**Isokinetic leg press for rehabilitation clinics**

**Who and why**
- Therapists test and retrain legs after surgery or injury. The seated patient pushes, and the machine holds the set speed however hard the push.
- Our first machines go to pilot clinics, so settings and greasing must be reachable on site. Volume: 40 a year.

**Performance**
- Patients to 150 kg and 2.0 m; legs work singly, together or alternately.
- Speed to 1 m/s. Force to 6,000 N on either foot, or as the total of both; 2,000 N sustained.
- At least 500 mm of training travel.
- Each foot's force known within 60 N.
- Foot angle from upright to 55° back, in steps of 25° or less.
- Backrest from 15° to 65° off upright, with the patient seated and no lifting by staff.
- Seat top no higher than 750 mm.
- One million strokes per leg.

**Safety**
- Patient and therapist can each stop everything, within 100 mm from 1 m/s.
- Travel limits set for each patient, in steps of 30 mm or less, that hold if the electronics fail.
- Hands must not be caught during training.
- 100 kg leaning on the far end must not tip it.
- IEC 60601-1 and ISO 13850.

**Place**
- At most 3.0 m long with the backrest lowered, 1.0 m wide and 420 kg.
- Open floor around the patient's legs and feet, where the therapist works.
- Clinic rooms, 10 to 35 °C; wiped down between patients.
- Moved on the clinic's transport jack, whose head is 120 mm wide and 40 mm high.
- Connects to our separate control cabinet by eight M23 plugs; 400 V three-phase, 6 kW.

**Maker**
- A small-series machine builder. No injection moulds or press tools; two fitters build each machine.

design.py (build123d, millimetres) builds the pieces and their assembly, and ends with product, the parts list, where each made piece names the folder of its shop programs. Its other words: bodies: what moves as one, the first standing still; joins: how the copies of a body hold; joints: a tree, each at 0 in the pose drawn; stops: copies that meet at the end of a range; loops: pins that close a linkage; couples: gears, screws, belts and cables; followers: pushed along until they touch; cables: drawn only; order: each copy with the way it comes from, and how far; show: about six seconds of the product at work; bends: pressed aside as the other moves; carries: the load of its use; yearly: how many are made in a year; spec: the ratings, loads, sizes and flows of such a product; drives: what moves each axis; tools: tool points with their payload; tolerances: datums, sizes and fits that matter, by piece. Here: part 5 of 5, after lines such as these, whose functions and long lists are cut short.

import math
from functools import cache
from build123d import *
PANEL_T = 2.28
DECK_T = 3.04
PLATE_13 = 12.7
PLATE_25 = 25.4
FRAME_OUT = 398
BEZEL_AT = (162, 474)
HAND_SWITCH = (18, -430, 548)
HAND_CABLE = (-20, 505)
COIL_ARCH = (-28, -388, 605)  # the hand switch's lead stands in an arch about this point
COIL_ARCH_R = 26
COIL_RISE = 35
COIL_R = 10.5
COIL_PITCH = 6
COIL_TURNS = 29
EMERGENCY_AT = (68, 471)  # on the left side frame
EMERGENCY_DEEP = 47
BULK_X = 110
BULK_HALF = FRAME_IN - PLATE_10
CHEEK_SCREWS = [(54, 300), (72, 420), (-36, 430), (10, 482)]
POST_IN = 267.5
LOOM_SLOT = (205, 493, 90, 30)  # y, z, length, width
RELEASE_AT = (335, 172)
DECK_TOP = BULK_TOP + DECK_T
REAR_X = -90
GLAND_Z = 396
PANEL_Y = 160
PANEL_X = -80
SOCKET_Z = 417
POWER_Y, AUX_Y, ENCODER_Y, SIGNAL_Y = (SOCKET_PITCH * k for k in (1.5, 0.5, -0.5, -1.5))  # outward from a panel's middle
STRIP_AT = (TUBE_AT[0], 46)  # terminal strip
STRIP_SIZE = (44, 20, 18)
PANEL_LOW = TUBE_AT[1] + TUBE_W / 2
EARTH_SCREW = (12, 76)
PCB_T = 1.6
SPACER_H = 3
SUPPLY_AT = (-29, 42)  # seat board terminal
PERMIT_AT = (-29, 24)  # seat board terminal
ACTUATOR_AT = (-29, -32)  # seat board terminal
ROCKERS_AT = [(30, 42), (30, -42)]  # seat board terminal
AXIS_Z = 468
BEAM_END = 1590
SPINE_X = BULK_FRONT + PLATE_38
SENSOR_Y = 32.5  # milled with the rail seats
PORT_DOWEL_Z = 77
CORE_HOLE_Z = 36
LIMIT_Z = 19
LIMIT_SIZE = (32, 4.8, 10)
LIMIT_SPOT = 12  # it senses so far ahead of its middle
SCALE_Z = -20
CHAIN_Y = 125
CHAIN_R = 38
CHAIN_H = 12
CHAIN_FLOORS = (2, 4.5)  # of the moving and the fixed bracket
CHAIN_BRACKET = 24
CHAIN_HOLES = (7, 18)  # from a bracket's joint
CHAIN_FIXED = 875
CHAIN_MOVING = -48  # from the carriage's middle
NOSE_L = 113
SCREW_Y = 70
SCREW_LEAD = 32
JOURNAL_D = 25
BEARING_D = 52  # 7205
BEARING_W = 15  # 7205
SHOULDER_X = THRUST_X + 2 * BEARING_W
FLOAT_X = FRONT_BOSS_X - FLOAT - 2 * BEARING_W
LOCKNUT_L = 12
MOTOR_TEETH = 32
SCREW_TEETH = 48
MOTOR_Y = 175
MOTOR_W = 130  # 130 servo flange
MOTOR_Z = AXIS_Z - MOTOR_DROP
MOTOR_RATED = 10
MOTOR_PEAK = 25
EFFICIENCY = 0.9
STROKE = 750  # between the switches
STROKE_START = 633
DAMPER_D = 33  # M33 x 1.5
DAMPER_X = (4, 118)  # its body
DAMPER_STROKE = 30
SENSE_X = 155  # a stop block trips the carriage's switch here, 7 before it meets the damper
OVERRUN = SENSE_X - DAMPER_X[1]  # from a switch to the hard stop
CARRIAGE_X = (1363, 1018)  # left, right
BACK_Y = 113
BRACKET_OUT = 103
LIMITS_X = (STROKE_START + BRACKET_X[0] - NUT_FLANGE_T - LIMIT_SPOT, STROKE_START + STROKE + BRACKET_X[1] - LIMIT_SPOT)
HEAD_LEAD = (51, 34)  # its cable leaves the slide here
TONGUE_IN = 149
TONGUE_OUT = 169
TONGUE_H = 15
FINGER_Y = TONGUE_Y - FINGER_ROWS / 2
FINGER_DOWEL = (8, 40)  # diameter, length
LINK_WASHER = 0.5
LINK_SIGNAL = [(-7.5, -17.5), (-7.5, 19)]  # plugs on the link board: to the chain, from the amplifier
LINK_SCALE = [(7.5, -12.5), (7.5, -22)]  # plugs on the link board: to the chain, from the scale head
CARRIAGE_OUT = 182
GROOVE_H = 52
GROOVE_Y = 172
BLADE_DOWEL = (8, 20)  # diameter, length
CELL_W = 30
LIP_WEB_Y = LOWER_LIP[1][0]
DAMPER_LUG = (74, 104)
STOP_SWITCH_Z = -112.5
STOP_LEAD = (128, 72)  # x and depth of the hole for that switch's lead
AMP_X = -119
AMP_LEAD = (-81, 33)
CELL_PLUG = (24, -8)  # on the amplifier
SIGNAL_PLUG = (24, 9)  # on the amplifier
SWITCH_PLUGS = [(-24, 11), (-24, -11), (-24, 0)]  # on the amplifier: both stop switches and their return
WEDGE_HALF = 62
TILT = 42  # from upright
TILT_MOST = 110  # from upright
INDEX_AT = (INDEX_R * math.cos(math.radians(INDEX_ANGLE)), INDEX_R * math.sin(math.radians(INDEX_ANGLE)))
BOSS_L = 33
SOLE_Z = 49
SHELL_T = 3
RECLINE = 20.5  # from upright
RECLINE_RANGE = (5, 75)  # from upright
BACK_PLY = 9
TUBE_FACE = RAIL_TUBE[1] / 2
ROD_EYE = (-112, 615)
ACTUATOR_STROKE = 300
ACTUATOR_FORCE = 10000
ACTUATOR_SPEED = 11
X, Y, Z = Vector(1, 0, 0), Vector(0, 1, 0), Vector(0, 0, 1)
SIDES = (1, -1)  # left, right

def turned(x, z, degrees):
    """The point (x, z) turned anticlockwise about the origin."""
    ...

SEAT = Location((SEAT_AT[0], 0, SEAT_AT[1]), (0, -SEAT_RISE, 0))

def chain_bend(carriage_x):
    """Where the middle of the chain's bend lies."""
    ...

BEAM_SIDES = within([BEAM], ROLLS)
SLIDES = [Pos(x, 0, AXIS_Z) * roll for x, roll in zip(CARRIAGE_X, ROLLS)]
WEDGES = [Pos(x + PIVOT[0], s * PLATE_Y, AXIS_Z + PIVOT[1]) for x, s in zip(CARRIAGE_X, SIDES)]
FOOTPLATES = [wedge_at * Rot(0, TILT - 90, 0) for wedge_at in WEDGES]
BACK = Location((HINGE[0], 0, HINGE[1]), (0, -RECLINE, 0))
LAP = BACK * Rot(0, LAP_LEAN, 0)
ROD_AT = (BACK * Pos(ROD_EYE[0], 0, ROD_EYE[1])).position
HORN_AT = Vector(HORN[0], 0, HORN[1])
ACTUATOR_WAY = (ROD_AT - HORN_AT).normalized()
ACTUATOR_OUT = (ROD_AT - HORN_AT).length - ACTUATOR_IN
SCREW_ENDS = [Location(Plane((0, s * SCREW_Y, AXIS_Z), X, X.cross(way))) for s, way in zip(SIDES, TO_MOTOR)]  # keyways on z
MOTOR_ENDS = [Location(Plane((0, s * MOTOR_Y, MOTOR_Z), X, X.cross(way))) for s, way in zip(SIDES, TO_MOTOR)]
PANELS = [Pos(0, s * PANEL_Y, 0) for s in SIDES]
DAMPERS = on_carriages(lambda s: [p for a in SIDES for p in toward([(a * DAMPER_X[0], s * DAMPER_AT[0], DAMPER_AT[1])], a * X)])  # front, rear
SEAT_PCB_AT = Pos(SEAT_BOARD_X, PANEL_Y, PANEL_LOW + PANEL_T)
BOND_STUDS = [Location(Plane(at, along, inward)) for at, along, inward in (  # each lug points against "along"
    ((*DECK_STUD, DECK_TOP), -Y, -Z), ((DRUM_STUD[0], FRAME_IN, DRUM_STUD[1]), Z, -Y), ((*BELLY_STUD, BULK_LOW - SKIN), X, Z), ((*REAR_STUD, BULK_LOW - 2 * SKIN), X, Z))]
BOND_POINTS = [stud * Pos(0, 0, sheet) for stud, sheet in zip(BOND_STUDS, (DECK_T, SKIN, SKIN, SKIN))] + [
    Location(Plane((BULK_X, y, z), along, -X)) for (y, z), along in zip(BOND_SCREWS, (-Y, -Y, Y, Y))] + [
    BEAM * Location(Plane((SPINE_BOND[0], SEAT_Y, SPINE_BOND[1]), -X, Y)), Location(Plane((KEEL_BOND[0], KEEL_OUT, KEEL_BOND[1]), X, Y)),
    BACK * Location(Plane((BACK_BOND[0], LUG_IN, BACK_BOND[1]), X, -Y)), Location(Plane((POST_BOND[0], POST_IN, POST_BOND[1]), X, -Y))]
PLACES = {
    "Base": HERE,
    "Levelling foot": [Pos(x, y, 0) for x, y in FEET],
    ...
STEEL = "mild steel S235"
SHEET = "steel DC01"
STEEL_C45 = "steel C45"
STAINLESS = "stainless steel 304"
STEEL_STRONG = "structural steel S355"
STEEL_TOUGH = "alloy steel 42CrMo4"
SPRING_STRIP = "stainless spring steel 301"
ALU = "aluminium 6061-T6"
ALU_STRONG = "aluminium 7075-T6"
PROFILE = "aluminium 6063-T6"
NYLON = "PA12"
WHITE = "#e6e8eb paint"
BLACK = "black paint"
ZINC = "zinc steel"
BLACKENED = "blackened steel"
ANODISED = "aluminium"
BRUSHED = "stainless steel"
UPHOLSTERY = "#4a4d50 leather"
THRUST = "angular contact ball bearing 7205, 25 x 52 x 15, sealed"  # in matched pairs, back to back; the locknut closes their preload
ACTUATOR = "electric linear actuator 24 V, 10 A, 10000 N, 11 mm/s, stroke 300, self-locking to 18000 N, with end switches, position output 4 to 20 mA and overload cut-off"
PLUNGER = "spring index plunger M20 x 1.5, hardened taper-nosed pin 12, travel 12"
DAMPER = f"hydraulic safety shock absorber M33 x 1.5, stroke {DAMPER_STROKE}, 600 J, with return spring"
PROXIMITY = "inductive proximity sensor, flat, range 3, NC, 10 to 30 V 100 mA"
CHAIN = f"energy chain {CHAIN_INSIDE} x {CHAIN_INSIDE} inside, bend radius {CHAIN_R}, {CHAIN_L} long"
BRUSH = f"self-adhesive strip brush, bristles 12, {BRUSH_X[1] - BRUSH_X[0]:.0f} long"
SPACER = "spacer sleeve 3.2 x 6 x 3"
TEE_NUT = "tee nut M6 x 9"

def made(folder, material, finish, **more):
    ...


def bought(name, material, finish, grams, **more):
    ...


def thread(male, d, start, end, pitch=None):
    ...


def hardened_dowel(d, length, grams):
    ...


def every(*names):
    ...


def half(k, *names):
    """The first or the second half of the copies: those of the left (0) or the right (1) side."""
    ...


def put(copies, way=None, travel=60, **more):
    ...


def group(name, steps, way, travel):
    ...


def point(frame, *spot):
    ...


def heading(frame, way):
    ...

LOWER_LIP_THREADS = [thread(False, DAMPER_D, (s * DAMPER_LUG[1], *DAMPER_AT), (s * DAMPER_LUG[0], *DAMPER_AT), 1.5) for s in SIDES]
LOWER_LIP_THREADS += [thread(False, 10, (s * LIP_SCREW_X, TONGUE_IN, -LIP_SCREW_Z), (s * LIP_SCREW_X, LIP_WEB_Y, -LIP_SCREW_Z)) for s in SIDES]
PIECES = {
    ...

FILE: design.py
    "Locknut": bought("precision locknut M25 x 1.5, with locking screws", "steel", BLACKENED, 55, threads=[thread(False, JOURNAL_D, (0, 0, 0), (0, 0, LOCKNUT_L), 1.5)]),
    "Bearing cap": made("bearing_cap", STEEL, ZINC),
    "Cap screw": {"bought": "ISO4762 M5x25"},
    "Floating inner ring": bought(THRUST, "bearing steel", "steel", 45),
    "Floating outer ring": bought(THRUST, "bearing steel", "steel", 85),
    "Slot band": made("slot_band", ALU, "#1c1c1e anodised aluminium"),
    "Band screw": {"bought": "ISO7380 M5x20", "finish": BLACKENED},
    "Left slot brush": bought(BRUSH + ", left", "PA6", "black plastic", 30, flexible=True),
    "Right slot brush": bought(BRUSH + ", right", "PA6", "black plastic", 30, flexible=True),
    "Top cover": made("top_cover", STAINLESS, BRUSHED),
    "Bottom cover": made("bottom_cover", STAINLESS, BRUSHED),
    "Cable fence": made("cable_fence", STAINLESS, BRUSHED),
    "Chain trough": made("chain_trough", STAINLESS, BRUSHED),
    "Fixed chain bracket": bought(f"end bracket with thread inserts for {CHAIN}", "PA6", "black plastic", 5, threads=[thread(False, 3, (x, 0, 0), (x, 0, CHAIN_FLOORS[1])) for x in CHAIN_HOLES]),
    "Moving chain bracket": bought(f"end bracket for {CHAIN}", "PA6", "black plastic", 3),
    "Chain spacer": bought("spacer sleeve 3.2 x 6 x 17", "brass", "nickel", 3),
    "Chain screw": {"bought": "ISO4762 M3x25"},
    "Trough screw": {"bought": "ISO4762 M3x6"},
    "Top cover screw": {"bought": "ISO7380 M5x10", "finish": ZINC},
    "Bottom cover screw": {"bought": "ISO7380 M5x10"},
    "Rear rack": made("rear_rack", STEEL_STRONG, BLACKENED),
    "Front rack": made("front_rack", STEEL_STRONG, ZINC),
    "Rack dowel": {"bought": "ISO2338 16x40"},
    "Rack screw": {"bought": "ISO7380 M10x40"},
    "Stop block": made("stop_block", STEEL_C45, BLACKENED),
    "Stop screw": {"bought": "ISO4762 M10x45"},
    "Beam dowel": {"bought": "ISO2338 10x30"},
    "Beam bolt": {"bought": "ISO4762 M12x35"},
    "Saddle bolt": {"bought": "ISO4762 M12x35"},
    "Nose pillar": bought("hexagon pillar M5 x 110, male and female", "steel", ZINC, 46, threads=[thread(True, 5, (0, 0, 0), (0, 0, -10)), thread(False, 5, (0, 0, NOSE_L - SHELL_T), (0, 0, NOSE_L - SHELL_T - 14))]),
    "Nose": made("nose", "ABS", "#1d1e24 plastic"),
    "Nose screw": {"bought": "ISO7380 M5x12", "finish": BLACKENED},
    "Tongue bar": made("tongue_bar", ALU_STRONG, ANODISED),
    "Finger plate": made("finger_plate", SPRING_STRIP, "stainless steel"),
    "Finger dowel": hardened_dowel(*FINGER_DOWEL, 15.8),
    "Finger screw": {"bought": "ISO4762 M6x16"},
    "Link washer": bought("washer DIN 125 3.2 x 7 x 0.5, nylon", "PA6", "white plastic", 0.02),
    "Link board": made("link_board", "FR4", "black"),
    "Link screw": {"bought": "ISO4762 M3x8"},
    "Carriage plate": made("carriage_plate", ALU, WHITE),
    "Flexure blade": made("flexure_blade", SPRING_STRIP, "stainless steel"),
    "Blade dowel": hardened_dowel(*BLADE_DOWEL, 7.9),
    "Blade clamp": made("blade_clamp", STEEL, ZINC),
    "Blade screw": {"bought": "ISO10642 M6x20", "finish": ZINC},
    "Load cell": bought("double-ended shear beam load cell 20 kN, safe to 30 kN, 350 ohm, 2 mV/V", "stainless steel", WHITE, 950),
    "Cell sleeve": bought("hardened dowel sleeve 12.4 x 16 x 8", "steel", "ground steel", 5),
    "Cell bolt": {"bought": "ISO4762 M12x45", "finish": BLACKENED},
    "Cell centre bolt": {"bought": "ISO4762 M12x30", "finish": ZINC},
    "Upper lip": made("carriage_lip", PROFILE, WHITE),
    "Lower lip": made("lower_lip", ALU_STRONG, WHITE, threads=LOWER_LIP_THREADS),
    "Lip dowel": {"bought": "ISO2338 10x24"},
    "Lip screw": {"bought": "ISO7380 M10x40", "finish": ZINC},
    "Wedge screw": {"bought": "ISO7380 M10x55", "finish": ZINC},
    "Wedge dowel": {"bought": "ISO2338 10x24"},
    "Damper body": bought(DAMPER, "steel", BLACKENED, 480, threads=[thread(True, DAMPER_D, (0, 0, 7), (0, 0, DAMPER_X[1] - DAMPER_X[0]), 1.5)]),
    "Damper rod": bought(DAMPER, "steel", BLACKENED, 75),
    "Stop switch": bought(PROXIMITY, "PBT", "black plastic", 8),
    "Stop switch screw": {"bought": "ISO10642 M3x12"},
    "Amplifier spacer": bought(SPACER, "PA6", "white plastic", 0.1),
    "Amplifier board": made("amplifier_board", "FR4", "green"),
    "Amplifier screw": {"bought": "ISO4762 M3x12"},
    "Amplifier cover": made("amplifier_cover", NYLON, WHITE),
    "Amplifier cover screw": {"bought": "ISO4762 M4x16", "finish": ZINC},
    "Left wedge": made("left_wedge", STEEL, WHITE),
    "Right wedge": made("right_wedge", STEEL, WHITE),
    "Wedge floor": made("wedge_floor", STEEL, WHITE),
    "Wedge cap": made("wedge_cap", STEEL, WHITE),
    "Wedge web": made("wedge_web", STEEL, WHITE),
    "Floor screw": {"bought": "ISO4762 M10x25"},
    "Plunger boss": made("plunger_boss", STEEL, WHITE, threads=[thread(False, 20, (0, 0, 0), (0, 0, -BOSS_L), 1.5)]),
    "Plunger body": bought(PLUNGER, "steel", "stainless steel", 75, threads=[thread(True, 20, (0, 0, 0), (0, 0, -BOSS_L), 1.5)]),
    "Plunger pin": bought(PLUNGER, "steel", "light grey plastic", 65),
    "Tilt pin": made("tilt_pin", STEEL_C45, ZINC),
    "Tilt washer": bought("large washer ISO 7093 M8", "steel", ZINC, 6),
    "Tilt screw": {"bought": "ISO7380 M8x16", "finish": ZINC},
    "Tilt shim": bought("shim ring DIN 988 20 x 28 x 1.2", "steel", "bright steel", 3),
    "Tilt stop": {"bought": "ISO2338 10x40"},
    "Quadrant": made("quadrant", ALU_STRONG, "#35322f anodised aluminium"),
    "Tilt bush": bought("flanged composite bush 20 x 23 x 11.5", "steel and PTFE", "bronze", 11),
    "Footplate": made("footplate", ALU, ANODISED, inside=BLACK),
    "Quadrant screw": {"bought": "ISO10642 M8x25"},
    "Tread": made("tread", "rubber", "black rubber"),
    "Heel cup": made("heel_cup", NYLON, "black plastic"),
    "Heel screw": {"bought": "ISO7380 M5x16"},
    "Instep strap": made("instep_strap", "fabric", "black plastic"),  # all straps, belts and shoulder pads are plastic-coated, and wipe clean
    "Instep flap": made("instep_flap", "fabric", "black plastic"),
    "Toe strap": made("toe_strap", "fabric", "black plastic"),
    "Toe flap": made("toe_flap", "fabric", "black plastic"),
    "Foot buckle": bought("cam buckle for 25 mm strap, with two flat rivets", "steel and PA6", "black plastic", 15),
    "Strap clamp": made("strap_clamp", SHEET, BLACKENED),
    "Strap screw": {"bought": "ISO10642 M4x16"},
    "Seat carrier": made("seat_carrier", STEEL_STRONG, BLACK),
    "Seat shell": made("seat_shell", "ABS", "white plastic"),
    "Seat ply": made("seat_ply", "plywood", "birch"),
    "Seat tee nut": bought(TEE_NUT, "steel", ZINC, 4, threads=[thread(False, 6, (0, 0, 1.3), (0, 0, -7.7))]),
    "Seat foam": made("seat_foam", "foam", "yellow foam"),
    "Seat cover": made("seat_cover", "leather", UPHOLSTERY),
    "Seat screw": {"bought": "ISO7380 M6x25"},
    "Seat shim": bought("shim ring DIN 988 10 x 16 x 1", "steel", "bright steel", 1),
    "Seat bolt": {"bought": "ISO7380 M10x16"},
    "Back upright": made("back_upright", STEEL_STRONG, WHITE),
    "Back rung": made("back_rung", STEEL_STRONG, WHITE),
    "Harness rung": made("harness_rung", STEEL_STRONG, WHITE),
    "Anchor pad": made("anchor_pad", STEEL_STRONG, WHITE),
    "Back sleeve": bought("spacer sleeve 6.6 x 10 x 30, for welding", "steel", WHITE, 10),
    "Hinge lug": made("hinge_lug", STEEL_STRONG, WHITE),
    "Actuator lug": made("actuator_lug", STEEL_STRONG, WHITE),
    "Back ply": made("back_ply", "plywood", "birch"),
    "Back tee nut": bought(TEE_NUT, "steel", ZINC, 4, threads=[thread(False, 6, (0, 0, 1.3), (0, 0, -7.7))]),
    "Back foam": made("back_foam", "foam", "yellow foam"),
    "Back cover": made("back_cover", "leather", UPHOLSTERY),
    "Strap guide": made("strap_guide", NYLON, "black plastic"),
    "Back shell": made("back_shell", "ABS", "white plastic"),
    "Shell plug": bought("ribbed rubber hole plug 14, head 20", "rubber", "black rubber", 1),
    "Shell washer": bought("large washer ISO 7093 M6", "steel", ZINC, 3),
    "Back screw": {"bought": "ISO7380 M6x45"},
    "Left shoulder strap": made("left_shoulder_strap", "fabric", "dark grey plastic"),
    "Right shoulder strap": made("right_shoulder_strap", "fabric", "dark grey plastic"),
    "Left chest strap": made("left_chest_strap", "fabric", "dark grey plastic"),
    "Right chest strap": made("right_chest_strap", "fabric", "dark grey plastic"),
    "Anchor washer": bought("spacer washer 6.4 x 12 x 2", "steel", ZINC, 1.3),
    "Anchor bar": made("anchor_bar", STEEL_STRONG, ZINC),
    "Anchor screw": {"bought": "ISO7380 M6x16"},
    "Strap adjuster": bought("cam adjuster for 50 mm webbing, 10 kN", "steel", BLACKENED, 90),
    "Shoulder pad": made("shoulder_pad", "fabric", "#a9a6a2 plastic"),
    "Pad lining": made("pad_lining", "foam", "#a9a6a2 plastic"),
    "Lap belt": made("lap_belt", "fabric", "black plastic"),
    "Buckle": bought("safety belt buckle with tongue and a cam adjuster on each side, 50 mm, 10 kN", "steel and PA6", "black plastic", 190),
    "Belt plate": made("belt_plate", STEEL_STRONG, BLACK),
    "Belt washer": bought("washer ISO 7089 M10", "steel", BLACKENED, 4),
    "Belt screw": {"bought": "ISO7380 M10x20"},
    "Hinge pin": made("hinge_pin", STEEL_C45, ZINC),
    "Hinge shim": bought("pack of shim rings DIN 988 20 x 28, 3 thick", "steel", "bright steel", 7),
    "Clip shim": bought("pack of shim rings DIN 988 20 x 28, 2 thick", "steel", "bright steel", 5),
    "Hinge circlip": bought("shaft circlip DIN 471 20 x 1.2, groove 19 x 1.3", "spring steel", BLACKENED, 1.3, flexible=True),
    "Actuator case": bought(ACTUATOR, "aluminium and steel", "black paint", 3460),
    "Actuator rod": bought(ACTUATOR, "stainless steel", "chrome", 1590),
    "Actuator pin": made("actuator_pin", STEEL_TOUGH, ZINC),
    "Actuator circlip": bought("shaft circlip DIN 471 12 x 1, groove 11.5 x 1.1", "spring steel", BLACKENED, 0.5, flexible=True),
}

HANDS = ("left", "right")
BACK_UP = heading(BACK, Z)
BACK_FRONT = heading(BACK, X)
SEAT_UP = heading(SEAT, Z)
SOLE_UP = heading(FOOTPLATES[0], Z)
THRUST_PER_TORQUE = SCREW_TEETH / MOTOR_TEETH * 2 * math.pi * EFFICIENCY / (SCREW_LEAD / 1000)
UPRIGHT_EYE = Vector(point(BACK * Rot(0, RECLINE - RECLINE_RANGE[0], 0), ROD_EYE[0], 0, ROD_EYE[1]))

BACK_LEVER, LEAST_LEVER = [(HORN_AT - BACK.position).cross((eye - HORN_AT).normalized()).length for eye in (ROD_AT, UPRIGHT_EYE)]
STROKES = [[STROKE_START - x, STROKE_START + STROKE - x] for x in CARRIAGE_X]  # the working travel
TRAVELS = [[rear - OVERRUN, front + OVERRUN] for rear, front in STROKES]  # to the hard stops
BACK_FRAME = ("Back upright", "Back rung", "Harness rung", "Anchor pad", "Back sleeve", "Hinge lug", "Actuator lug")

bodies, joints, couples, stops, drives, joins, followers = {"frame": ["Base-1"]}, [], [], [], [], [], []
for k, (hand, side) in enumerate(zip(HANDS, SIDES)):
    n, carriage, screw, motor, plate, plunger = k + 1, f"{hand} carriage", f"{hand} screw", f"{hand} motor", f"{hand} footplate", f"{hand} plunger"
    bodies[carriage] = [f"{hand.capitalize()} wedge-1"] + half(
        k, "Guide block", "Ball nut", "Nut bracket", "Nut screw", "Scale head", "Head screw", "Slide", "Bracket dowel", "Bracket screw", "Block screw", "Tongue bar", "Finger screw",
        "Carriage plate", "Flexure blade", "Blade screw", "Load cell", "Cell bolt", "Cell centre bolt", "Upper lip", "Lower lip", "Lip screw", "Wedge screw", "Wedge dowel",
        "Block nipple", "Nut nipple", "Band shoe", "Shoe screw", "Finger plate", "Finger dowel", "Link washer", "Link board", "Link screw", "Blade clamp",
        "Blade dowel", "Cell sleeve", "Lip dowel", "Damper body", "Stop switch", "Stop switch screw", "Moving chain bracket", "Chain spacer", "Chain screw", "Tilt stop",
        "Amplifier spacer", "Amplifier board", "Amplifier screw", "Amplifier cover", "Amplifier cover screw", "Wedge floor", "Wedge cap", "Wedge web", "Floor screw", "Plunger boss", "Plunger body", "Tilt pin", "Tilt washer", "Tilt screw", "Tilt shim")
    bodies[screw] = half(k, "Ball screw", "Thrust inner ring", "Floating inner ring", "Locknut", "Screw key", "Screw pulley") + [f"Pulley washer-{n + 2}", f"Pulley screw-{n + 2}"]
    bodies[motor] = half(k, "Motor rotor", "Motor key", "Motor pulley") + [f"Pulley washer-{n}", f"Pulley screw-{n}"]
    bodies[plate] = half(k, "Quadrant", "Tilt bush", "Footplate", "Quadrant screw", "Tread", "Heel cup", "Heel screw", "Instep strap", "Instep flap", "Toe strap", "Toe flap", "Foot buckle", "Strap clamp", "Strap screw")
    bodies[plunger] = [f"Plunger pin-{n}"]
    joints += [
        {"name": carriage, "type": "slide", "on": "frame", "moves": carriage, "at": (CARRIAGE_X[k], side * SCREW_Y, AXIS_Z), "axis": (1, 0, 0), "range": TRAVELS[k]},
        {"name": screw, "type": "hinge", "on": "frame", "moves": screw, "at": (SHOULDER_X, side * SCREW_Y, AXIS_Z), "axis": (1, 0, 0)},
        {"name": motor, "type": "hinge", "on": "frame", "moves": motor, "at": (BULK_X, side * MOTOR_Y, MOTOR_Z), "axis": (1, 0, 0)},
        {"name": plunger, "type": "slide", "on": carriage, "moves": plunger, "at": point(WEDGES[k], INDEX_AT[0], side * WEDGE_HALF, INDEX_AT[1]), "axis": (0, side, 0), "range": [0, 12]},
        {"name": f"{hand} tilt", "type": "hinge", "on": carriage, "moves": plate, "at": point(WEDGES[k], 0, 0, 0), "axis": (0, 1, 0), "range": [-TILT, TILT_MOST - TILT],
         "after": {plunger: 12}, "holds_by": [f"Plunger pin-{n}", f"Quadrant-{n}"]}]  # locks at 0, 21, 42 and 63 degrees from upright
    couples += [{"follows": screw, "drive": carriage, "ratio": -360 / SCREW_LEAD, "between": [f"Ball screw-{n}", f"Ball nut-{n}"], "unit": True},
                {"follows": motor, "drive": screw, "between": [f"Motor pulley-{n}", f"Screw pulley-{n}"], "belt": f"Belt-{n}"}]
    for end, way, unit, stop, at in (("rear", -1, 2 * n, n, TRAVELS[k][0]), ("front", 1, 2 * n - 1, n + 2, TRAVELS[k][1])):
        damper = f"{hand} {end} damper"
        bodies[damper] = [f"Damper rod-{unit}"]
        joints.append({"name": damper, "type": "slide", "on": carriage, "moves": damper, "at": point(DAMPERS[unit - 1], 0, 0, DAMPER_LUG[1] - DAMPER_X[0]), "axis": (-way, 0, 0), "range": [0, DAMPER_STROKE]})
        followers.append({"joint": damper, "between": [f"Damper rod-{unit}", f"Stop block-{stop}"], "toward": -1})
        stops.append({"joint": carriage, "at": at, "between": [f"Damper body-{unit}", f"Stop block-{stop}"]})
    stops += [{"joint": f"{hand} tilt", "at": at, "between": [f"Quadrant-{n}", f"Tilt stop-{n}"]} for at in (-TILT, TILT_MOST - TILT)]
    drives += [{"joint": carriage, "by": [f"Motor case-{n}", f"Motor rotor-{n}"], "rated": round(MOTOR_RATED * THRUST_PER_TORQUE), "peak": round(MOTOR_PEAK * THRUST_PER_TORQUE), "speed": 1000, "brake": True}]
    wedge_copy, strap, chest = (f"{hand.capitalize()} {name}-1" for name in ("wedge", "shoulder strap", "chest strap"))
    joins += [[a, b, "weld"] for a, b in (  # MAG fillet welds
        (f"Keel-{n}", "Cross tube-1"), (f"Post-{n}", "Cross tube-1"), (f"Chassis cheek-{n}", "Cross tube-1"), (f"Keel-{n}", "Bulkhead-1"), (f"Post-{n}", "Bulkhead-1"), (f"Chassis cheek-{n}", "Bulkhead-1"),
        (f"Keel-{n}", "Saddle-1"), (f"Wedge floor-{n}", wedge_copy), (f"Wedge cap-{n}", wedge_copy), (f"Plunger boss-{n}", wedge_copy), (f"Hinge lug-{n}", f"Back upright-{n}"), (f"Actuator lug-{n}", "Back rung-2"), (f"Actuator lug-{n}", "Back rung-3"),
        (f"Anchor pad-{n}", "Harness rung-1"), (f"Plunger boss-{n}", f"Wedge web-{3 * n - 2}"), *[(web, other) for web in half(k, "Wedge web") for other in (wedge_copy, f"Wedge floor-{n}")],
        *[(copy, f"Back upright-{n}") for copy in every("Back rung", "Harness rung") + every("Back sleeve")[k::2]])]
    joins += [[a, b, "press"] for a, b in (  # bushes, dowels and rings bring their own interference and are drawn at nominal size
        (f"Hinge bush-{n}", f"Post-{n}"), (f"Shell plug-{n}", "Back shell-1"), (f"Beam dowel-{n}", "Rear plate-1"), (f"Bracket dowel-{n}", f"Nut bracket-{n}"), (f"Tilt stop-{n}", f"Wedge web-{2 * n - 1}"),
        *[(copy, "Spine-1") for copy in half(k, "Port dowel")], *[(copy, ("Rear rack-1", "Front rack-1")[k]) for copy in half(k, "Rack dowel")], *[(copy, f"Carriage plate-{n}") for copy in half(k, "Lip dowel")],
        *[(copy, f"Carriage plate-{n}" if index % 6 > 1 else f"Tongue bar-{n}") for index, copy in enumerate(half(k, "Blade dowel"))],
        *[(copy, f"Tongue bar-{n}" if index > 3 else f"Slide-{n}") for index, copy in enumerate(half(k, "Finger dowel"))],
        *[(copy, f"Quadrant-{n}") for copy in half(k, "Tilt bush")], *[(copy, f"Carriage plate-{n}") for copy in half(k, "Wedge dowel")],
        *[(copy, f"{hand.capitalize()} side frame-1") for copy in half(k, "Hole plug", "Cheek dowel")], *[(copy, f"Ball screw-{n}") for copy in half(k, "Thrust inner ring", "Floating inner ring")])]
    joins += [[a, b, "glue"] for a, b in (
        (f"{hand.capitalize()} slot brush-1", "Top cover-1"), (f"{hand.capitalize()} slot brush-2", "Bottom cover-1"), (f"Chain trough-{n}", "Bottom cover-1"),
        (f"Cable fence-{n}", "Bottom cover-1"), (f"Scale tape-{n}", "Spine-1"), (f"Tread-{n}", f"Footplate-{n}"), (f"Strap guide-{n}", "Back cover-1"), (f"Pad lining-{n}", strap),
        (f"Foot buckle-{2 * n - 1}", f"Instep strap-{n}"), (f"Foot buckle-{2 * n}", f"Toe strap-{n}"))]
    joins += [[a, b, "sew"] for a, b in ((f"Shoulder pad-{n}", strap), (chest, f"Lap belt-{n}"))]
joins += [[stud, f"{cover}-1", "press"] for stud, cover in zip(every("Bond stud"), ("Deck", "Drum", "Belly", "Rear cover"))]
for name in ("Seat", "Back"):  # a cover is also turned under its board and stapled
    joins += [[f"{name} foam-1", f"{name} ply-1", "glue"], [f"{name} cover-1", f"{name} ply-1", "glue"]] + [[copy, f"{name} ply-1", "press"] for copy in every(f"{name} tee nut")]

bodies["backrest"] = every(*BACK_FRAME, "Back ply", "Back tee nut", "Back foam", "Back cover", "Strap guide", "Back shell", "Shell plug", "Shell washer", "Back screw", "Left shoulder strap", "Right shoulder strap", "Anchor washer",
                           "Anchor bar", "Anchor screw", "Left chest strap", "Right chest strap", "Strap adjuster", "Shoulder pad", "Pad lining", "Lap belt", "Buckle", "Belt plate", "Belt washer", "Belt screw",
                           "Hinge pin", "Hinge shim", "Clip shim", "Hinge circlip") + ["Actuator pin-2", "Actuator circlip-2", "Bond washer-11", "Bond lug-11", "Bond screw-7"]
bodies["actuator case"], bodies["actuator rod"] = ["Actuator case-1"], ["Actuator rod-1"]
joints += [
    {"name": "backrest", "type": "hinge", "on": "frame", "moves": "backrest", "at": point(BACK, 0, 0, 0), "axis": (0, -1, 0), "range": [angle - RECLINE for angle in RECLINE_RANGE],
     "holds_by": ["Actuator case-1", "Actuator rod-1"]},  # its worm and screw lock themselves
    {"name": "actuator swing", "type": "hinge", "on": "frame", "moves": "actuator case", "at": tuple(HORN_AT), "axis": (0, -1, 0)},
    {"name": "actuator stroke", "type": "slide", "on": "actuator case", "moves": "actuator rod", "at": tuple(HORN_AT + ACTUATOR_WAY * 400), "axis": tuple(ACTUATOR_WAY), "range": [-ACTUATOR_OUT, ACTUATOR_STROKE - ACTUATOR_OUT]}]
drives += [{"joint": "backrest", "by": ["Actuator case-1", "Actuator rod-1"], "rated": round(ACTUATOR_FORCE * LEAST_LEVER / 1000), "peak": round(ACTUATOR_FORCE * LEAST_LEVER / 1000),
            "speed": round(math.degrees(ACTUATOR_SPEED / BACK_LEVER), 1), "brake": True}]


def each_side(steps):
    return [step for k, side in enumerate(SIDES) for step in steps(k, k + 1, side * Y)]


def chassis_steps():
    return [put("Cross tube-1"), *each_side(lambda k, n, out: [put(f"Keel-{n}", out, 360), put(f"Post-{n}", out, 110)]), put("Bulkhead-1", X, 300), put("Saddle-1", Z),
            *each_side(lambda k, n, out: [put(f"Chassis cheek-{n}", out)])]


def frame_steps(k, n, out):
    frame = [put(f"{HANDS[k].capitalize()} side frame-1"), put(half(k, "Cheek dowel"), -out, 30)]
    return [put(f"Hinge bush-{n}", out, 30), *group(f"{HANDS[k]} side frame", frame, out, 60), put(half(k, "Cheek washer"), -out, 20), put(half(k, "Cheek screw"), -out, 35), put(half(k, "Barrel nut"), -out)]


def stand_steps():
    button = [put("Emergency plate-1"), put(every("Emergency stop body", "Emergency stop head"), Y, 20), put("Emergency stop nut-1", -Y, 20), put("Emergency stop contacts-1", -Y, 20)]
    return [*each_side(frame_steps),
        *group("base", [put("Base-1"), put(every("Levelling foot"), -Z)], -Z, 80), put(every("Leg washer"), -Z), put(every("Leg bolt"), -Z, 90), put(every("Toe screw"), Z),
        *each_side(lambda k, n, out: [put(half(k, "Hole plug"), -out, 20), *group(f"{HANDS[k]} rocker", [put(f"Switch bezel-{n}"), put(f"Rocker switch-{n}", out, 30), put(f"Rocker nut-{n}", -out, 30)], out, 40),
                                      put(half(k, "Bezel screw"), out, 20)]),
        *group("hand switch", [put(every("Switch holder", "Hand switch", "Hand switch collar", "Hand switch button"))], -Y, 40), put(every("Holder screw", "Side gland"), -Y, 20),
        *group("emergency stop", button, Y, 60), put(every("Emergency plate screw"), Y, 20)]


def bond_steps(n):
    """The first four earth points are studs in the covers, the others screws."""
    way, stud = heading(BOND_POINTS[n - 1], Z), n <= len(BOND_STUDS)
    return [*[put(f"Bond stud-{n}", -way, 20)] * stud, put(f"Bond washer-{n}", way, 20), put(f"Bond lug-{n}", way, 20), put(f"Bond nut-{n}" if stud else f"Bond screw-{n - len(BOND_STUDS)}", way, 20)]


def motor_steps(k, n, out):
    motor = [put([f"Motor case-{n}", f"Motor rotor-{n}"]), put(f"Motor key-{n}", heading(MOTOR_ENDS[k], Z), 20), put(f"Motor pulley-{n}", -X), put(f"Pulley washer-{n}", -X, 20), put(f"Pulley screw-{n}", -X, 30)]
    return [put(f"Motor mount-{n}", path=[(-5, 0, 0), (0, 0, 300)]), put(half(k, "Mount washer"), -X, 20), put(half(k, "Mount screw"), -X, 28), put(f"Jack screw-{n}", out, 35),
            *group(f"{HANDS[k]} motor", motor, X, 90), put(half(k, "Motor screw"), X, 30)]


def slide_steps(k, n, out):
    upper, nipples = heading(SLIDES[k], Z), half(k, "Block nipple")
    screw = [put([f"Ball screw-{n}", f"Ball nut-{n}"]), *[put(copy, s * upper, 15) for copy, s in zip(half(k, "Nut nipple"), SIDES)], put(f"Nut bracket-{n}", X, 1000), put(half(k, "Nut screw"), -X, 30), put(f"Scale head-{n}", X, 20), put(half(k, "Head screw"), X, 25),
             put(f"Bracket dowel-{n}", out, 20), put(f"Slide-{n}", out, 60), put(half(k, "Bracket screw"), out, 30)]
    rails = half(k, "Rail")
    return [put(rails, out, 30), put(half(k, "Rail screw"), out, 40), put(half(k, "Guide block")[1::2], -X, 950), put(half(k, "Guide block")[::2], X, 600), put(f"Scale tape-{n}", out, 60),
            put(half(k, "Limit switch"), out, 60), put(half(k, "Limit screw"), out, 20), put(nipples[:2], upper, 20), put(nipples[2:], -upper, 20),
            *group(f"{HANDS[k]} slide", screw, out, 80), put(half(k, "Block screw"), out, 55), put(half(k, "Band shoe"), out, 40), put(half(k, "Shoe screw"), out, 45)]


def bearing_steps(k, n, out):
    return [*[put(list(rings), -X, 110) for rings in zip(half(k, "Thrust inner ring"), half(k, "Thrust outer ring"))], put(f"Locknut-{2 * n - 1}", -X, 80), put(f"Bearing cap-{2 * n - 1}", -X, 80),
            put(half(k, "Cap screw")[:4], -X, 30), *[put(list(rings), X, 50) for rings in zip(half(k, "Floating inner ring"), half(k, "Floating outer ring"))], put(f"Locknut-{2 * n}", X, 20),
            put(f"Bearing cap-{2 * n}", X, 20), put(half(k, "Cap screw")[4:], X, 30),
            put(f"Slot band-{n}", out, 40), put(half(k, "Band screw"), out, 20)]


def tongue_steps(k, n, out):
    """The fingers go on the slide, on both sides of the band, and the tongue bar goes in between them."""
    upper, plates, dowels, screws = heading(SLIDES[k], Z), half(k, "Finger plate"), half(k, "Finger dowel"), half(k, "Finger screw")
    return [put(dowels[:4], Z, 45), put(plates[:2], upper, 20), put(plates[2:], -upper, 20), put(f"Tongue bar-{n}", out, 30), put(dowels[4:], Z, 45), put(screws[:12], upper, 20), put(screws[12:], -upper, 20),
            put(half(k, "Link washer"), Z, 20), put(f"Link board-{n}", Z, 20), put(half(k, "Link screw"), Z, 20)]


def rack_steps(k, name):
    return group(name.lower(), [put(f"{name}-1"), put(half(k, "Rack dowel"), Z, 30)], -Z, 30)


def beam_steps():
    brushes = every("Left slot brush", "Right slot brush")
    bottom = [put("Bottom cover-1"), put(every("Cable fence"), Z, 80), *each_side(lambda k, n, out: [put([f"Chain trough-{n}", brushes[2 * k + 1]], path=[tuple(-5 * out), (0, 0, 80)])])]
    top = [put("Top cover-1"), *each_side(lambda k, n, out: [put(brushes[2 * k], path=[tuple(-5 * out), (0, 0, -40)])])]
    return [put("Spine-1"), put(half(0, "Port dowel"), -X, 20), put(half(1, "Port dowel"), X, 20), *each_side(slide_steps), *bond_steps(9),
            put("Rear plate-1", -X, 120), put(every("Rear plate screw"), -X, 65), put("Front plate-1", X, 40), put(every("Front plate screw"), X, 50), *each_side(bearing_steps), *each_side(tongue_steps), put(every("Beam dowel"), -X, 30),
            *group("bottom cover", bottom, -Z, 80), put(every("Bottom cover screw"), -Z, 20), put(every("Chain spacer"), Z, 20), put(every("Moving chain bracket"), Z, 20), put(every("Fixed chain bracket"), path=[(0, 0, 4), (-120, 0, 0), (0, 0, 150)]),
            put(every("Chain screw"), Z, 30), put(every("Trough screw"), -Z, 40), *group("top cover", top, Z, 80), put(every("Top cover screw"), Z, 20),
            *rack_steps(0, "Rear rack"), *rack_steps(1, "Front rack"), put(every("Rack screw"), -Z, 50)]


def belt_steps(k, n, out):
    """The loose belt is hung over the motor pulley; the flangeless pulley slides into it; the jack screw draws the motor outward, and the mount is clamped."""
    return [put(f"Screw key-{n}", heading(SCREW_ENDS[k], Z), 20), put(f"Belt-{n}", in_place="threaded"), put(f"Screw pulley-{n}", -X, 60), put(f"Pulley washer-{n + 2}", -X, 20), put(f"Pulley screw-{n + 2}", -X, 30)]


def panel_steps(k, n, out):
    panel = [put(f"Connector panel-{n}"), put([f"{HANDS[k].capitalize()} {kind} socket-1" for kind in ("power", "auxiliary", "encoder", "signal")], -X, 30), put(half(k, "Large socket nut"), X, 25)]
    return [*group(f"{HANDS[k]} panel", panel, Z, 200), put(f"Earth lug-{n}", Z, 20), put(f"Earth washer-{n}", Z, 20), put(half(k, "Panel screw", "Earth screw"), Z, 20),
            put(f"Terminal strip-{n}", Z, 20), put(half(k, "Strip screw"), Z, 20)]


def housing_steps():
    deck = [put("Deck-1"), *bond_steps(1), put(every("Release button", "Seat buffer"), Z, 45), put(every("Release nut", "Buffer nut"), -Z, 40)]
    rear = [put("Rear cover-1"), *bond_steps(4), put("Rear gland-1", -X, 20), put("Gland nut-1", X, 20)]
    return [*[put(f"Bond {part}", path=[(0, 30, 0), (0, 0, -170)]) for part in ("washer-10", "lug-10", "screw-6")], put(every("Seat board spacer"), Z, 20), put("Seat board-1", Z, 30), put(every("Seat board screw"), Z, 20), *group("deck", deck, Z, 60), *group("belly", [put("Belly-1"), *bond_steps(3)], -Z, 30),
            put(every("Belly screw"), -Z, 20), *[step for n in range(5, 9) for step in bond_steps(n)], *group("rear cover", rear, -X, 460), put(half(0, "Lap screw"), Z, 20), put(half(1, "Lap screw"), -Z, 20)]


def carriage_steps(k, n, out):
    hand, wedge_copy = HANDS[k], f"{HANDS[k].capitalize()} wedge-1"
    lip = [put(f"Lower lip-{n}"), put(half(k, "Stop switch"), -out, 20), put(half(k, "Stop switch screw"), -out, 20),
           *[put([f"Damper body-{unit}", f"Damper rod-{unit}"], way, 180) for unit, way in ((2 * n - 1, X), (2 * n, -X))]]
    plate = [put(f"Carriage plate-{n}"), put(half(k, "Lip dowel"), -out, 20), *group(f"{hand} lower lip", lip, -out, 20), put(half(k, "Lip screw"), out, 60),
             put(f"Upper lip-{n}", -out, 20), *group(f"{hand} wedge", [put(wedge_copy), put(half(k, "Wedge web"), -Z, 130), put(f"Wedge floor-{n}", -Z, 60), put(f"Wedge cap-{n}", -Z, 60), put(f"Plunger boss-{n}", out, 40)], Z, 60),
             put(f"Floor screw-{n}", Z, 140), put(half(k, "Wedge screw"), out, 60), put(half(k, "Wedge dowel"), out, 30)]
    sole = [put(f"Quadrant-{n}"), put(half(k, "Tilt bush")[0], Y, 20), put(half(k, "Tilt bush")[1], -Y, 20), put(f"Footplate-{n}", SOLE_UP), put(half(k, "Quadrant screw"), SOLE_UP, 30),
            put(f"Tread-{n}", SOLE_UP, 20), put(f"Heel cup-{n}", SOLE_UP, 20), put(half(k, "Heel screw"), SOLE_UP, 20), put(half(k, "Instep strap", "Toe strap"), SOLE_UP, 20),
            put(half(k, "Foot buckle"), out, 20), put(half(k, "Instep flap", "Toe flap"), in_place="threaded"), put(half(k, "Strap clamp"), SOLE_UP, 10), put(half(k, "Strap screw"), SOLE_UP, 20)]
    return [*group(f"{hand} carriage", plate, out, 150),
            *[step for end, way in enumerate((X, -X)) for step in (
                put(half(k, "Blade dowel")[6 * end:6 * end + 6], way, 25), put(half(k, "Flexure blade")[end], way, 20),
                put(half(k, "Blade clamp")[3 * end:3 * end + 3], way, 20), put(half(k, "Blade screw")[3 * end:3 * end + 3], way, 25))],
            put(half(k, "Cell sleeve"), out, 30), put(f"Load cell-{n}", out, 40), put(half(k, "Cell bolt", "Cell centre bolt"), out, 50), put(half(k, "Amplifier spacer"), out, 20), put(f"Amplifier board-{n}", out, 20),
            put(half(k, "Amplifier screw"), out, 20), put(f"Amplifier cover-{n}", out, 20), put(half(k, "Amplifier cover screw"), out, 25),
            put(half(k, "Tilt shim"), -X, 40), *group(f"{hand} footplate", sole, SOLE_UP, 120), put(f"Tilt pin-{n}", Y, 135), put(f"Tilt washer-{n}", -Y, 10), put(f"Tilt screw-{n}", -Y, 25),
            put(f"Tilt stop-{n}", Y, 45), put([f"Plunger body-{n}", f"Plunger pin-{n}"], out, 50)]


def cushion(name, up):
    return [put(f"{name} ply-1"), put(every(f"{name} tee nut"), up, 20), put(f"{name} foam-1", up, 20), put(f"{name} cover-1", up, 90)]


def seat_steps():
    return [put("Seat carrier-1"), put("Seat shell-1", SEAT_UP, 20), *group("seat cushion", cushion("Seat", SEAT_UP), SEAT_UP, 60), put(every("Seat screw"), -SEAT_UP, 30)]


def backrest_steps():
    frame = [put("Back upright-1"), put(every("Back rung", "Harness rung"), -Y, 20), put("Back upright-2", -Y, 20), *each_side(lambda k, n, out: [put(f"Hinge lug-{n}", out, 20)]), put(every("Actuator lug"), -BACK_FRONT, 20),
             put(every("Anchor pad"), BACK_UP, 20), put(every("Back sleeve"), -BACK_FRONT, 40)]
    return [*frame, *group("back cushion", cushion("Back", BACK_FRONT) + [put(every("Strap guide"), BACK_FRONT, 40)], BACK_FRONT, 40),
            *each_side(lambda k, n, out: [put(f"Belt washer-{n}", out, 20)]), *group("lap belt", [put(every("Buckle", "Belt plate")), put(every("Lap belt"), in_place="threaded")], heading(LAP, Z), 80),
            *each_side(lambda k, n, out: [put(f"Belt screw-{n}", out, 25)]), put(every("Anchor washer"), BACK_UP, 20), put(every("Strap adjuster"), BACK_FRONT, 30),
            put(every("Left shoulder strap", "Right shoulder strap", "Left chest strap", "Right chest strap"), in_place="threaded"),
            *each_side(lambda k, n, out: [put(f"Anchor bar-{n}", -out, 90)]), put(every("Anchor screw"), BACK_UP, 20),
            put(every("Shoulder pad"), BACK_FRONT, 30), *each_side(lambda k, n, out: [put(f"Pad lining-{n}", path=[tuple(-4 * BACK_FRONT), tuple(out * 250)])]), put("Back shell-1", -BACK_FRONT, 150), put(every("Shell washer"), -BACK_FRONT, 20), put(every("Back screw"), -BACK_FRONT, 50),
            *each_side(lambda k, n, out: [put(f"Shell plug-{n}", heading(PLACES["Shell plug"][k], Z), 15)])]


# The dampers and the screws on the pulleys, slides, carriages and footplates are set with medium thread lock.
# For belts, panels and the seat board: the seat lifts off after four bolts, and the rear cover slides back.
# To grease a ball nut or a lower block, its carriage is jogged until the nipple stands over the port in the bottom cover; no part comes off.
# For the upper blocks and the chains' plugs: the nose comes off, and the top cover slides forward.
# The stop blocks are set for each patient, so that the hard stops lie within the leg's range. A rack is unscrewed and moved to another station where its notches do not reach:
# the front blocks then stand anywhere from 688 to 1563, and the rear blocks from 453 to 1203, in steps of 25.
order = [
    *chassis_steps(), *stand_steps(), *each_side(motor_steps), *group("drum", [put("Drum-1"), *bond_steps(2)], X, 330), *each_side(lambda k, n, out: [put(half(k, "Drum screw"), -out, 15)]),
    *group("beam", beam_steps(), X, 400), put(every("Beam bolt"), -X, 40), put("Saddle shim-1", path=[(0, 77, 0), (0, 0, -190)]), put(every("Saddle bolt"), path=[(0, 0, -190), (1000, 0, 0)]), *each_side(belt_steps), *each_side(panel_steps), *housing_steps(),
    *each_side(carriage_steps), *each_side(lambda k, n, out: [put([f"Stop block-{n}", f"Stop block-{n + 2}"], path=[tuple(out * 100), (0, 0, 600)]), put([f"Stop screw-{n}", f"Stop screw-{n + 2}"], path=[tuple(out * 100), (0, 0, 600)])]),
    *group("seat", seat_steps(), Z, 100), put(every("Seat shim"), -X, 80), *each_side(lambda k, n, out: [put(half(k, "Seat bolt"), -out, 20)]),
    *group("backrest", backrest_steps(), BACK_UP, 150), put(every("Hinge shim"), -X, 80),
    *each_side(lambda k, n, out: [put(f"Hinge pin-{n}", out, 45), put(f"Clip shim-{n}", -out, 12), put(f"Hinge circlip-{n}", -out, 10)]),
    *bond_steps(11), *bond_steps(12),
    put(["Actuator case-1", "Actuator rod-1"], -X, 100), put(every("Actuator pin"), Y, 65), put(every("Actuator circlip"), -Y, 10),
    put(every("Nose pillar"), X, 20), put("Nose-1", X, 120), put(every("Nose screw"), X, 20)]


def cable(d, finish, *runs):
    """Each run is a body, the frame that its points count in, and the points, each with its direction where that is fixed."""
    return {"d": d, "finish": finish, "through": [[body, point(frame, *p[:3]), *([tuple(heading(frame, p[3]))] if len(p) > 3 else [])] for body, frame, points in runs for p in points]}


def fixed(side, *points):
    """A run on the frame, given for the left side."""
    return "frame", Location(), [(p[0], side * p[1], p[2], *(Vector(w.X, side * w.Y, w.Z) for w in p[3:])) for p in points]


def terminal(spot, way):
    """The mouth of a terminal on the seat board, for a wire that arrives going that way."""
    return (*(Vector(point(SEAT_PCB_AT, *spot, SPACER_H + PCB_T + 4)) - way * 4), way)


# The servo amplifiers, safety relay and computer stand in a cabinet of their own; all ends at the two rear panels.
# The cabinet holds the main switch and fuses, a contactor that stays off after a loss of supply until it is reset, and a battery for the brake release.
# 400 V three-phase, 6 A rated and 15 A peak, with earth: amplifier - power socket (28 A) - 4 x 1.5 mm2 - motor, whose PTC cuts the amplifier.
# 24 V 1 A, switched by the safety relay: power socket - pair in the motor cable - spring brake, which is on without current.
# 5 V 0.2 A: amplifier - encoder socket - motor encoder. 5 V 50 mA: controller - signal socket - terminal strip - energy chain - link board - scale head.
# 12 V 50 mA: controller - signal socket - terminal strip - energy chain - link board - amplifier board, which feeds the load cell with 5 V and both stop switches, and returns force and switch signals.
# Both screened cables of a chain are plugged at the link board (6 and 7 poles) and end at the terminal strip, so that they are changed with the chain.
# 24 V 0.1 A: signal socket - terminal strip - limit switches, and the blue button, which frees the brakes while it is held.
# Poles of a signal socket: amplifier 4, stop switches 2, scale head 6, limit switches 4, and on the left the blue button 2: 18 of 19.
# 24 V 0.1 A: right auxiliary socket - the two contacts of the hand switch and the two of the fixed emergency stop, in series - the safety relay's two channels.
# The patient holds the hand switch in either hand, on its coiled lead; the therapist has the fixed one. Each of the eight sockets has its own key code.
# 24 V 10 A, through two force-guided contacts of the safety relay in series: left auxiliary socket (28 A) - 1.5 mm2 - seat board, 15 A fuse - main relay K3 - reversing relays K1 and K2 (30 A) - backrest actuator.
# 24 V 0.1 A permit, from the safety relay and only while both carriages stand: left auxiliary socket - seat board - rocker switches - the coils of all three relays. K3 opens whenever a rocker is let go.
# 4 to 20 mA: the backrest actuator's position output, fed with that 24 V ahead of K3 - seat board - left auxiliary socket - controller, which lowers its force limit as the backrest reclines.
# Without that signal, the controller holds the lowest limit.
# So either stop button cuts all three drives, and any stop switch or limit switch trips the same relay. It takes the backrest's supply and permit at once, and stops the servos in category 1:
# the amplifiers brake at peak torque, the spring brakes close beside them within 50 ms, and the relay's delayed contacts take the torque off after 0.15 s.
# From 1 m/s against the rated 6000 N that is 65 of travel in 0.09 s, of the 75 that the amplifiers' safe position monitor (motor encoder and scale) keeps before each of the patient's limits.
# A stop switch rides on the carriage and senses the stop block wherever that is set, 37 ahead of the hard stop. The fixed limit switches back it up at the ends of the full stroke.
# After the blocks are set, a slow search run must find both of them before a carriage is released for training.
# If an amplifier fails, the stop block holds the limit: at worst the patient speeds the carriage (376 kg with rotor and screw) to 1.7 m/s before the brake closes, and the damper takes 560 J at 21 kN.
# At its outermost hard stops a carriage stays 25 from the drum, deck and nose. Where that gap is under 120 it moves only at 50 mm/s, monitored, while the therapist holds a key down.
# The controller holds both legs together to 6000 N, and caps the power drawn at 6 kW.
# Earth: each power socket - its panel's screw on the chassis. Deck, drum, belly and rear cover each have a stud on bare metal, and a 2.5 mm2 lead of their own to the bulkhead.
# The spine has such a lead to the left keel, and the backrest one across its hinge to the left post.
# The cables in the chains are rated for 5 diameters and roll at 6.9 or more. Cable ties hold the fixed runs and both ends of each chain; they are left out
cables = []
SOCKET_X = PANEL_X + 20
LOOM_Z = LOOM_SLOT[1]
MOTOR_TOP = MOTOR_Z + MOTOR_W / 2 + 26
STRIP_TOP = PANEL_LOW + STRIP_SIZE[2]
BOARD_Y = CARRIAGE_OUT + SPACER_H + PCB_T + 2


def socket(y, way=X):
    return SOCKET_X, PANEL_Y + y, SOCKET_Z, way


def coil():
    """The hand switch's lead, wound about its arch: six points to a turn."""
    x, y, z = COIL_ARCH
    for k in range(6 * COIL_TURNS + 1):
        run, (out, across) = k * COIL_PITCH / 6 - COIL_RISE, turned(COIL_R, 0, 60 * k + 90)
        angle = min(max(run / COIL_ARCH_R, 0), math.pi)
        u, v = turned(COIL_ARCH_R + out, run - angle * COIL_ARCH_R, math.degrees(angle))
        yield x + u, y - across, z + v


def onto_strip(pole):
    """Down into one of five groups of poles."""
    x = STRIP_AT[0] + (2 - pole) * 8.5
    return (x, STRIP_AT[1] + 22, STRIP_TOP + 30), (x, STRIP_AT[1] + 5, STRIP_TOP, -Z)


for k, (hand, side) in enumerate(zip(HANDS, SIDES)):
    carriage, level = f"{hand} carriage", Pos(CARRIAGE_X[k], 0, AXIS_Z)

    def riding(*points):
        return carriage, level, fixed(side, *points)[2]

    def plug(at, way):
        """The mouth of a plug on the amplifier, whose board is rolled over on the right."""
        return AMP_X + at[0], BOARD_Y, -side * at[1], way

    def link(at, way):
        """The mouth of a plug on the link board, which is turned round on the right."""
        return side * at[0], FINGER_Y + at[1], TONGUE_H + LINK_WASHER + PCB_T + 4, way

    def roll(y):
        """The chain's bend."""
        bend = chain_bend(CARRIAGE_X[k])
        return (bend, y, AXIS_Z + CHAIN_R, -X), (bend - CHAIN_R, y, AXIS_Z, -Z), (bend, y, AXIS_Z - CHAIN_R, X)

    def chain(start, lane, y, z, pole):
        """From the link board through the energy chain, back behind the fence, past the motor and through the bulkhead."""
        inside, end = CHAIN_Y + lane, CHAIN_FIXED + CHAIN_BRACKET
        upper = riding(link(start, Z), (CHAIN_MOVING + CHAIN_BRACKET - 1, inside, CHAIN_R + 1.5, -X), (CHAIN_MOVING - 5, inside, CHAIN_R + 1.5, -X))
        loop = [*roll(inside), (CHAIN_FIXED - 10, inside, AXIS_Z + 1 - CHAIN_R, X), (end, inside, AXIS_Z + 1.5 - CHAIN_R, X)]
        return upper, fixed(side, *loop, (end + 16, inside + 1, AXIS_Z - 36, X), (end + 30, inside + 1, AXIS_Z - 41), (end + 36, inside - 3, AXIS_Z - 53), (end + 30, y + 5, AXIS_Z + z + 1.5), (end + 16, y, AXIS_Z + z, -X),
                            (400, y, AXIS_Z + z, -X), (345, y + 45, 432 - 2 * lane), (290, 228, 462 - 2 * lane),
                            (150, 241, LOOM_Z - 2 * lane, -X), (100, 241, LOOM_Z - 2 * lane, -X), (30, 190, 480 - 2 * lane), (10, 110, 455), *onto_strip(pole))

    cables += [
        cable(CHAIN_H, "black plastic", riding((CHAIN_MOVING, CHAIN_Y, CHAIN_R, -X)), fixed(side, *roll(CHAIN_Y), (CHAIN_FIXED, CHAIN_Y, AXIS_Z - CHAIN_R, X))),  # the energy chain's links between its brackets, drawn as one strand
        cable(11, "#d9731a rubber", fixed(side, socket(POWER_Y), (20, 224, 450), (100, 212, LOOM_Z, X), (128, 208, LOOM_Z + 1), (BULK_X + 70, MOTOR_Y, MOTOR_TOP, -Z))),
        cable(8, "#3f8f4a rubber", fixed(side, socket(ENCODER_Y), (10, 150, 452), (100, 174, LOOM_Z, X), (130, 174, LOOM_Z + 2), (205, 168, 512), (BULK_X + 150, MOTOR_Y, MOTOR_TOP, -Z))),
        cable(3, "#a9c23a plastic", fixed(side, (SOCKET_X, PANEL_Y + POWER_Y, SOCKET_Z - 5, X)), ("frame", PANELS[k], [(EARTH_SCREW[0] - 45, EARTH_SCREW[1] - 1, 399), (EARTH_SCREW[0] - 14, EARTH_SCREW[1], PANEL_LOW + PANEL_T + 2.2, X)])
              if side > 0 else fixed(1, (-42, -200, 400), (-38, -108, 396), (EARTH_SCREW[0] - 14, EARTH_SCREW[1] - PANEL_Y, PANEL_LOW + PANEL_T + 2.2, X))),
        cable(7, "grey rubber", fixed(side, socket(SIGNAL_Y), (-36, 78, 404), (STRIP_AT[0] - 12, STRIP_AT[1] + STRIP_SIZE[1] / 2, PANEL_LOW + 10, -Y))),
        cable(3, "black rubber", (carriage, SLIDES[k], [(-CELL_W / 2 - 12, TONGUE_OUT + 7, 22, -X), (-48, 166, 27), (-67, 163, AMP_LEAD[1] - 3, -X), (AMP_LEAD[0] + 3, GROOVE_Y + 2, AMP_LEAD[1] - 3, Y), (AMP_LEAD[0] + 3, CARRIAGE_OUT - 2, AMP_LEAD[1] - 3, Y),
                                                         (-79, BOARD_Y + 1, 19), (AMP_X + CELL_PLUG[0], BOARD_Y, -CELL_PLUG[1])])),
        cable(4, "grey rubber", riding(plug(SIGNAL_PLUG, X), *([(AMP_LEAD[0] - 2, BOARD_Y + 1, 4, Z)] if side > 0 else []), (AMP_LEAD[0] - 2, BOARD_Y + 1, 21, Z), (AMP_LEAD[0] - 2, CARRIAGE_OUT - 5, AMP_LEAD[1] + 1, -Y),
                                       (AMP_LEAD[0] + 15, 157, 36, X), (-25, 158, 36, X), link(LINK_SIGNAL[1], -Z))),
        cable(2, "grey rubber", riding(plug(SWITCH_PLUGS[2], X), (AMP_X - 14, BOARD_Y + 2, 2), (-95, BOARD_Y + 2, 15), (AMP_LEAD[0] + 1, CARRIAGE_OUT - 2, AMP_LEAD[1] + 4, -Y),
                                       (AMP_LEAD[0] + 15, 161, 38, X), (-25, 161.5, 38, X), link(LINK_SIGNAL[1], -Z))),
        cable(5.5, "grey rubber", *chain(LINK_SIGNAL[0], -2, 105, -63, 0)),
        cable(3, "grey rubber", riding((HEAD_LEAD[0], 48, side * SCALE_Z, Y), (HEAD_LEAD[0], 72, side * -23.5, Y), *([(HEAD_LEAD[0], 94, -10), (HEAD_LEAD[0], 93, 22)] if side > 0 else [(HEAD_LEAD[0], 88, 30)]),
                                       (HEAD_LEAD[0], BRACKET_OUT, HEAD_LEAD[1], Y), (HEAD_LEAD[0] - 13, BACK_Y + 5, HEAD_LEAD[1], -X), (20, BACK_Y + 5, HEAD_LEAD[1], -X), link(LINK_SCALE[1], -Z))),
        cable(3, "grey rubber", *chain(LINK_SCALE[0], 3, 100, -66, 1)),
        cable(4, "black rubber", fixed(side, (BEZEL_AT[0], FRAME_OUT - 22, BEZEL_AT[1], -Y), (BEZEL_AT[0] - 2, 350, BEZEL_AT[1] - 1), (135, 319, 462, -X), (100, 318, 458, -X), (74, 296, 434), (62, 262, 426), (46, 228, 412)),
              fixed(1, *([] if side > 0 else [(32, -120, 416, Y), (32, 50, 416, Y), (47, 100, 402)]), terminal(ROCKERS_AT[k], -X)))]
    for way, at in zip(SIDES, SWITCH_PLUGS):
        x, low, lane = way * STOP_LEAD[0], -AMP_LEAD[1] + way * 1.7, LIP_WEB_Y - 2
        cables.append(cable(2.5, "black rubber", riding(
            (way * (SENSE_X - LIMIT_SPOT - LIMIT_SIZE[0] / 2), lane, STOP_SWITCH_Z, -way * X), (x - way * 7.5, lane, STOP_SWITCH_Z + 9, Z), (x, lane, -STOP_LEAD[1] - 9, Z), (x, LIP_WEB_Y + 7, -STOP_LEAD[1], Y), (x, TONGUE_IN + 2.5, 9 - STOP_LEAD[1], Z),
            (x, TONGUE_IN + 2.5, -GROOVE_H, Z), (x - way * 18, 158, low, -way * X), (AMP_LEAD[0] + way * 13, 160, low, -way * X), (AMP_LEAD[0], GROOVE_Y + 1, low, Y), (AMP_LEAD[0], CARRIAGE_OUT - 2, low, Y),
            (AMP_LEAD[0] - 12, BOARD_Y - 1, low), (AMP_X - 26, BOARD_Y - 1, low), (AMP_X - 39, BOARD_Y, (low - side * at[1]) / 2), plug((at[0] - 6, at[1]), X))))
    for x, lane, pole in zip(LIMITS_X, (-3, 3), (2, 3)):
        cables.append(cable(3, "black rubber", ("frame", BEAM_SIDES[k], [(x - LIMIT_SIZE[0] / 2, SENSOR_Y + 2.4, LIMIT_Z, -X), (x - 26, SENSOR_Y - 5, LIMIT_Z, -Y), (x - 40, 10, LIMIT_Z + 5), (x - 110, lane, CORE_HOLE_Z, -X),
                                                                         (SPINE_X + 20, lane, CORE_HOLE_Z, -X), (50, lane, CORE_HOLE_Z, -X)]), fixed(side, (10, 35, AXIS_Z + side * 15 + lane), *onto_strip(pole))))
ACTUATOR_PLACE = PLACES["Actuator case"][0]
cables += [
    cable(6, "black rubber", ("actuator case", ACTUATOR_PLACE, [(-54, 0, 9, -Z), (-20, 0, -42)]),
          fixed(1, (-215, 0, 364), (REAR_X - 22, 0, GLAND_Z, X), (REAR_X + 9, 0, GLAND_Z, X), (-58, 4, 407), (-50, 45, 408), (-56, 108, 396), terminal(ACTUATOR_AT, X))),
    cable(6, "grey rubber", fixed(1, socket(AUX_Y), (-52, PANEL_Y + 34, 404), terminal(SUPPLY_AT, X))),
    cable(3, "grey rubber", fixed(1, socket(AUX_Y), (-51, PANEL_Y + AUX_Y, 404), terminal(PERMIT_AT, X))),
    cable(3, "black rubber", fixed(1, (*RELEASE_AT, DECK_TOP - 36, -Z), (315, 205, 486), (230, 228, 498), (150, 229, LOOM_Z + 8, -X), (100, 229, LOOM_Z + 8, -X), (20, 185, 488), (-15, 110, 458), *onto_strip(4))),
    cable(3.5, "black rubber", fixed(1, (*HAND_SWITCH, -X), (4, -422, 553), (6, -408, 564), *coil(), (-38, -410, 542), (-30, -438, 528)),
          fixed(-1, (HAND_CABLE[0], FRAME_OUT + 20, HAND_CABLE[1], -Y), (HAND_CABLE[0], BULK_HALF - 2, HAND_CABLE[1], -Y), (-28, 320, 465),
                (CHEEK_SCREWS[2][0], POST_IN + 8, CHEEK_SCREWS[2][1], -Y), (-34, 225, 440), (-38, PANEL_Y + AUX_Y + 10, 422), socket(AUX_Y, -X))),
    cable(4, "black rubber", fixed(1, (EMERGENCY_AT[0], FRAME_OUT + DECK_T - EMERGENCY_DEEP, EMERGENCY_AT[1], -Y), (42, 322, 478), (CHEEK_SCREWS[3][0], POST_IN + PLATE_13 + 4, CHEEK_SCREWS[3][1], -Y),
                                   (CHEEK_SCREWS[3][0], POST_IN - 4, CHEEK_SCREWS[3][1], -Y), (-42, 200, 468, -Y), (-42, -120, 468, -Y)), fixed(-1, (-32, PANEL_Y + AUX_Y - 14, 432), socket(AUX_Y, -X)))]

BOND_WAYS = [  # from each cover but the rear one through a window of the bulkhead; the rear cover's has a loop, so that the cover can be drawn back
    [(150, 335, 515), (135, 322, 482), (116, 320, 478, -X), (92, 332, 484), (98, 342, 502)],
    [(158, 345, 322), (135, 322, 345), (116, 320, 365, -X), (90, 332, 374), (98, 342, 394)],
    [(140, -304, 290), (135, -316, 345), (116, -320, 365, -X), (90, -332, 374), (98, -342, 394)],
    [(45, -320, 282), (-30, -325, 286), (-62, -330, 312), (-66, -333, 350), (-58, -338, 405), (20, -342, 440), (70, -345, 495)]]
for n, way in enumerate(BOND_WAYS):
    cables.append(cable(3.5, "#a9c23a plastic", ("frame", PLACES["Bond lug"][n], [(-14, 0, 2.2, -X)]), fixed(1, *way), ("frame", PLACES["Bond lug"][n + len(BOND_WAYS)], [(-14, 0, 2.2, X)])))
for n, body, way in ((8, "frame", [(290, 52, 384), (320, 52, 362)]), (10, "backrest", [(-175, 258, 553)])):  # round the saddle's edge; behind the hinge, with slack for reclining
    cables.append(cable(3.5, "#a9c23a plastic", (body, PLACES["Bond lug"][n], [(-14, 0, 2.2, -X)]), fixed(1, *way), ("frame", PLACES["Bond lug"][n + 1], [(-14, 0, 2.2, X)])))

product = {
    "name": "Isokinetic leg press",
    "yearly": 40,
    "pieces": PIECES,
    "bodies": bodies,
    "joins": joins,
    "joints": joints,
    "stops": stops,
    "couples": couples,
    "followers": followers,
    "bends": [[f"{hand.capitalize()} slot brush-{level + 1}", copy] for k, hand in enumerate(HANDS) for level in (0, 1)
              for copy in half(k, "Band shoe") + half(k, "Finger plate")[2 * (level != k):][:2] + ([] if level else [f"Link board-{k + 1}"])],
    "loops": [{"between": ["actuator rod", "backrest"], "at": tuple(ROD_AT), "axis": (0, 1, 0)}],
    "drives": drives,
    "tools": [{"on": f"Footplate-{k + 1}", "at": point(FOOTPLATES[k], 57, 0, SOLE_Z), "payload_kg": 30} for k in (0, 1)],  # the weight of one leg
    "cables": cables,
    "order": order,
    "tolerances": {"together": [  # screwed up in line at a trial fit, and the dowel holes reamed through both; each pair is marked and stays together
        ["Bulkhead", "Rear plate"], ["Rear plate", "Spine"], ["Front plate", "Spine"], ["Carriage plate", "Lower lip"],
        ["Finger plate", "Slide"], ["Finger plate", "Tongue bar"], ["Flexure blade", "Tongue bar"], ["Flexure blade", "Carriage plate"]],
        "Front plate": {"datums": [(BEAM_END, 0, 0), *[(BEAM_END + PLATE_25 / 2, 0, s * PORT_DOWEL_Z) for s in SIDES]],  # the front pairs slide in their seats, but must not rock
                        "features": [{"at": (FLOAT_X + BEARING_W, s * SCREW_Y, 0), "d": BEARING_D, "size": "H6"} for s in SIDES]}},
    "carries": [{"on": ["Seat cover-1"], "newtons": 1500}],
    "spec": {
        "size": [2174, 900, 1417],
        "grams": 320000,
        "volts": 400,
        "watts": 6000,
        "loads": [{"on": f"Footplate-{k + 1}", "newtons": 6000, "way": (1, 0, 0), "at": point(FOOTPLATES[k], 57, 0, SOLE_Z)} for k in (0, 1)]  # the whole rating on either plate
        + [{"on": "Back ply-1", "newtons": 6000, "way": tuple(-BACK_FRONT), "at": point(BACK, TUBE_FACE + BACK_PLY, 0, 350)}],  # and its reaction through the pelvis
    },
    "show": [
        {"move": {"backrest": 12, "left carriage": STROKES[0][0] + 30, "right carriage": STROKES[1][0] + 30}, "seconds": 1.5},
        {"move": {"left carriage": STROKES[0][1] - 60, "right carriage": STROKES[1][1] - 60}, "seconds": 1.2},
        {"move": {"right carriage": STROKES[1][0] + 30}, "seconds": 1.1},
        {"move": {"left carriage": STROKES[0][0] + 30, "right carriage": STROKES[1][1] - 60}, "seconds": 1.1},
        {"move": {"backrest": 0, "left carriage": 0, "right carriage": 0}, "seconds": 1.3},
    ],
}
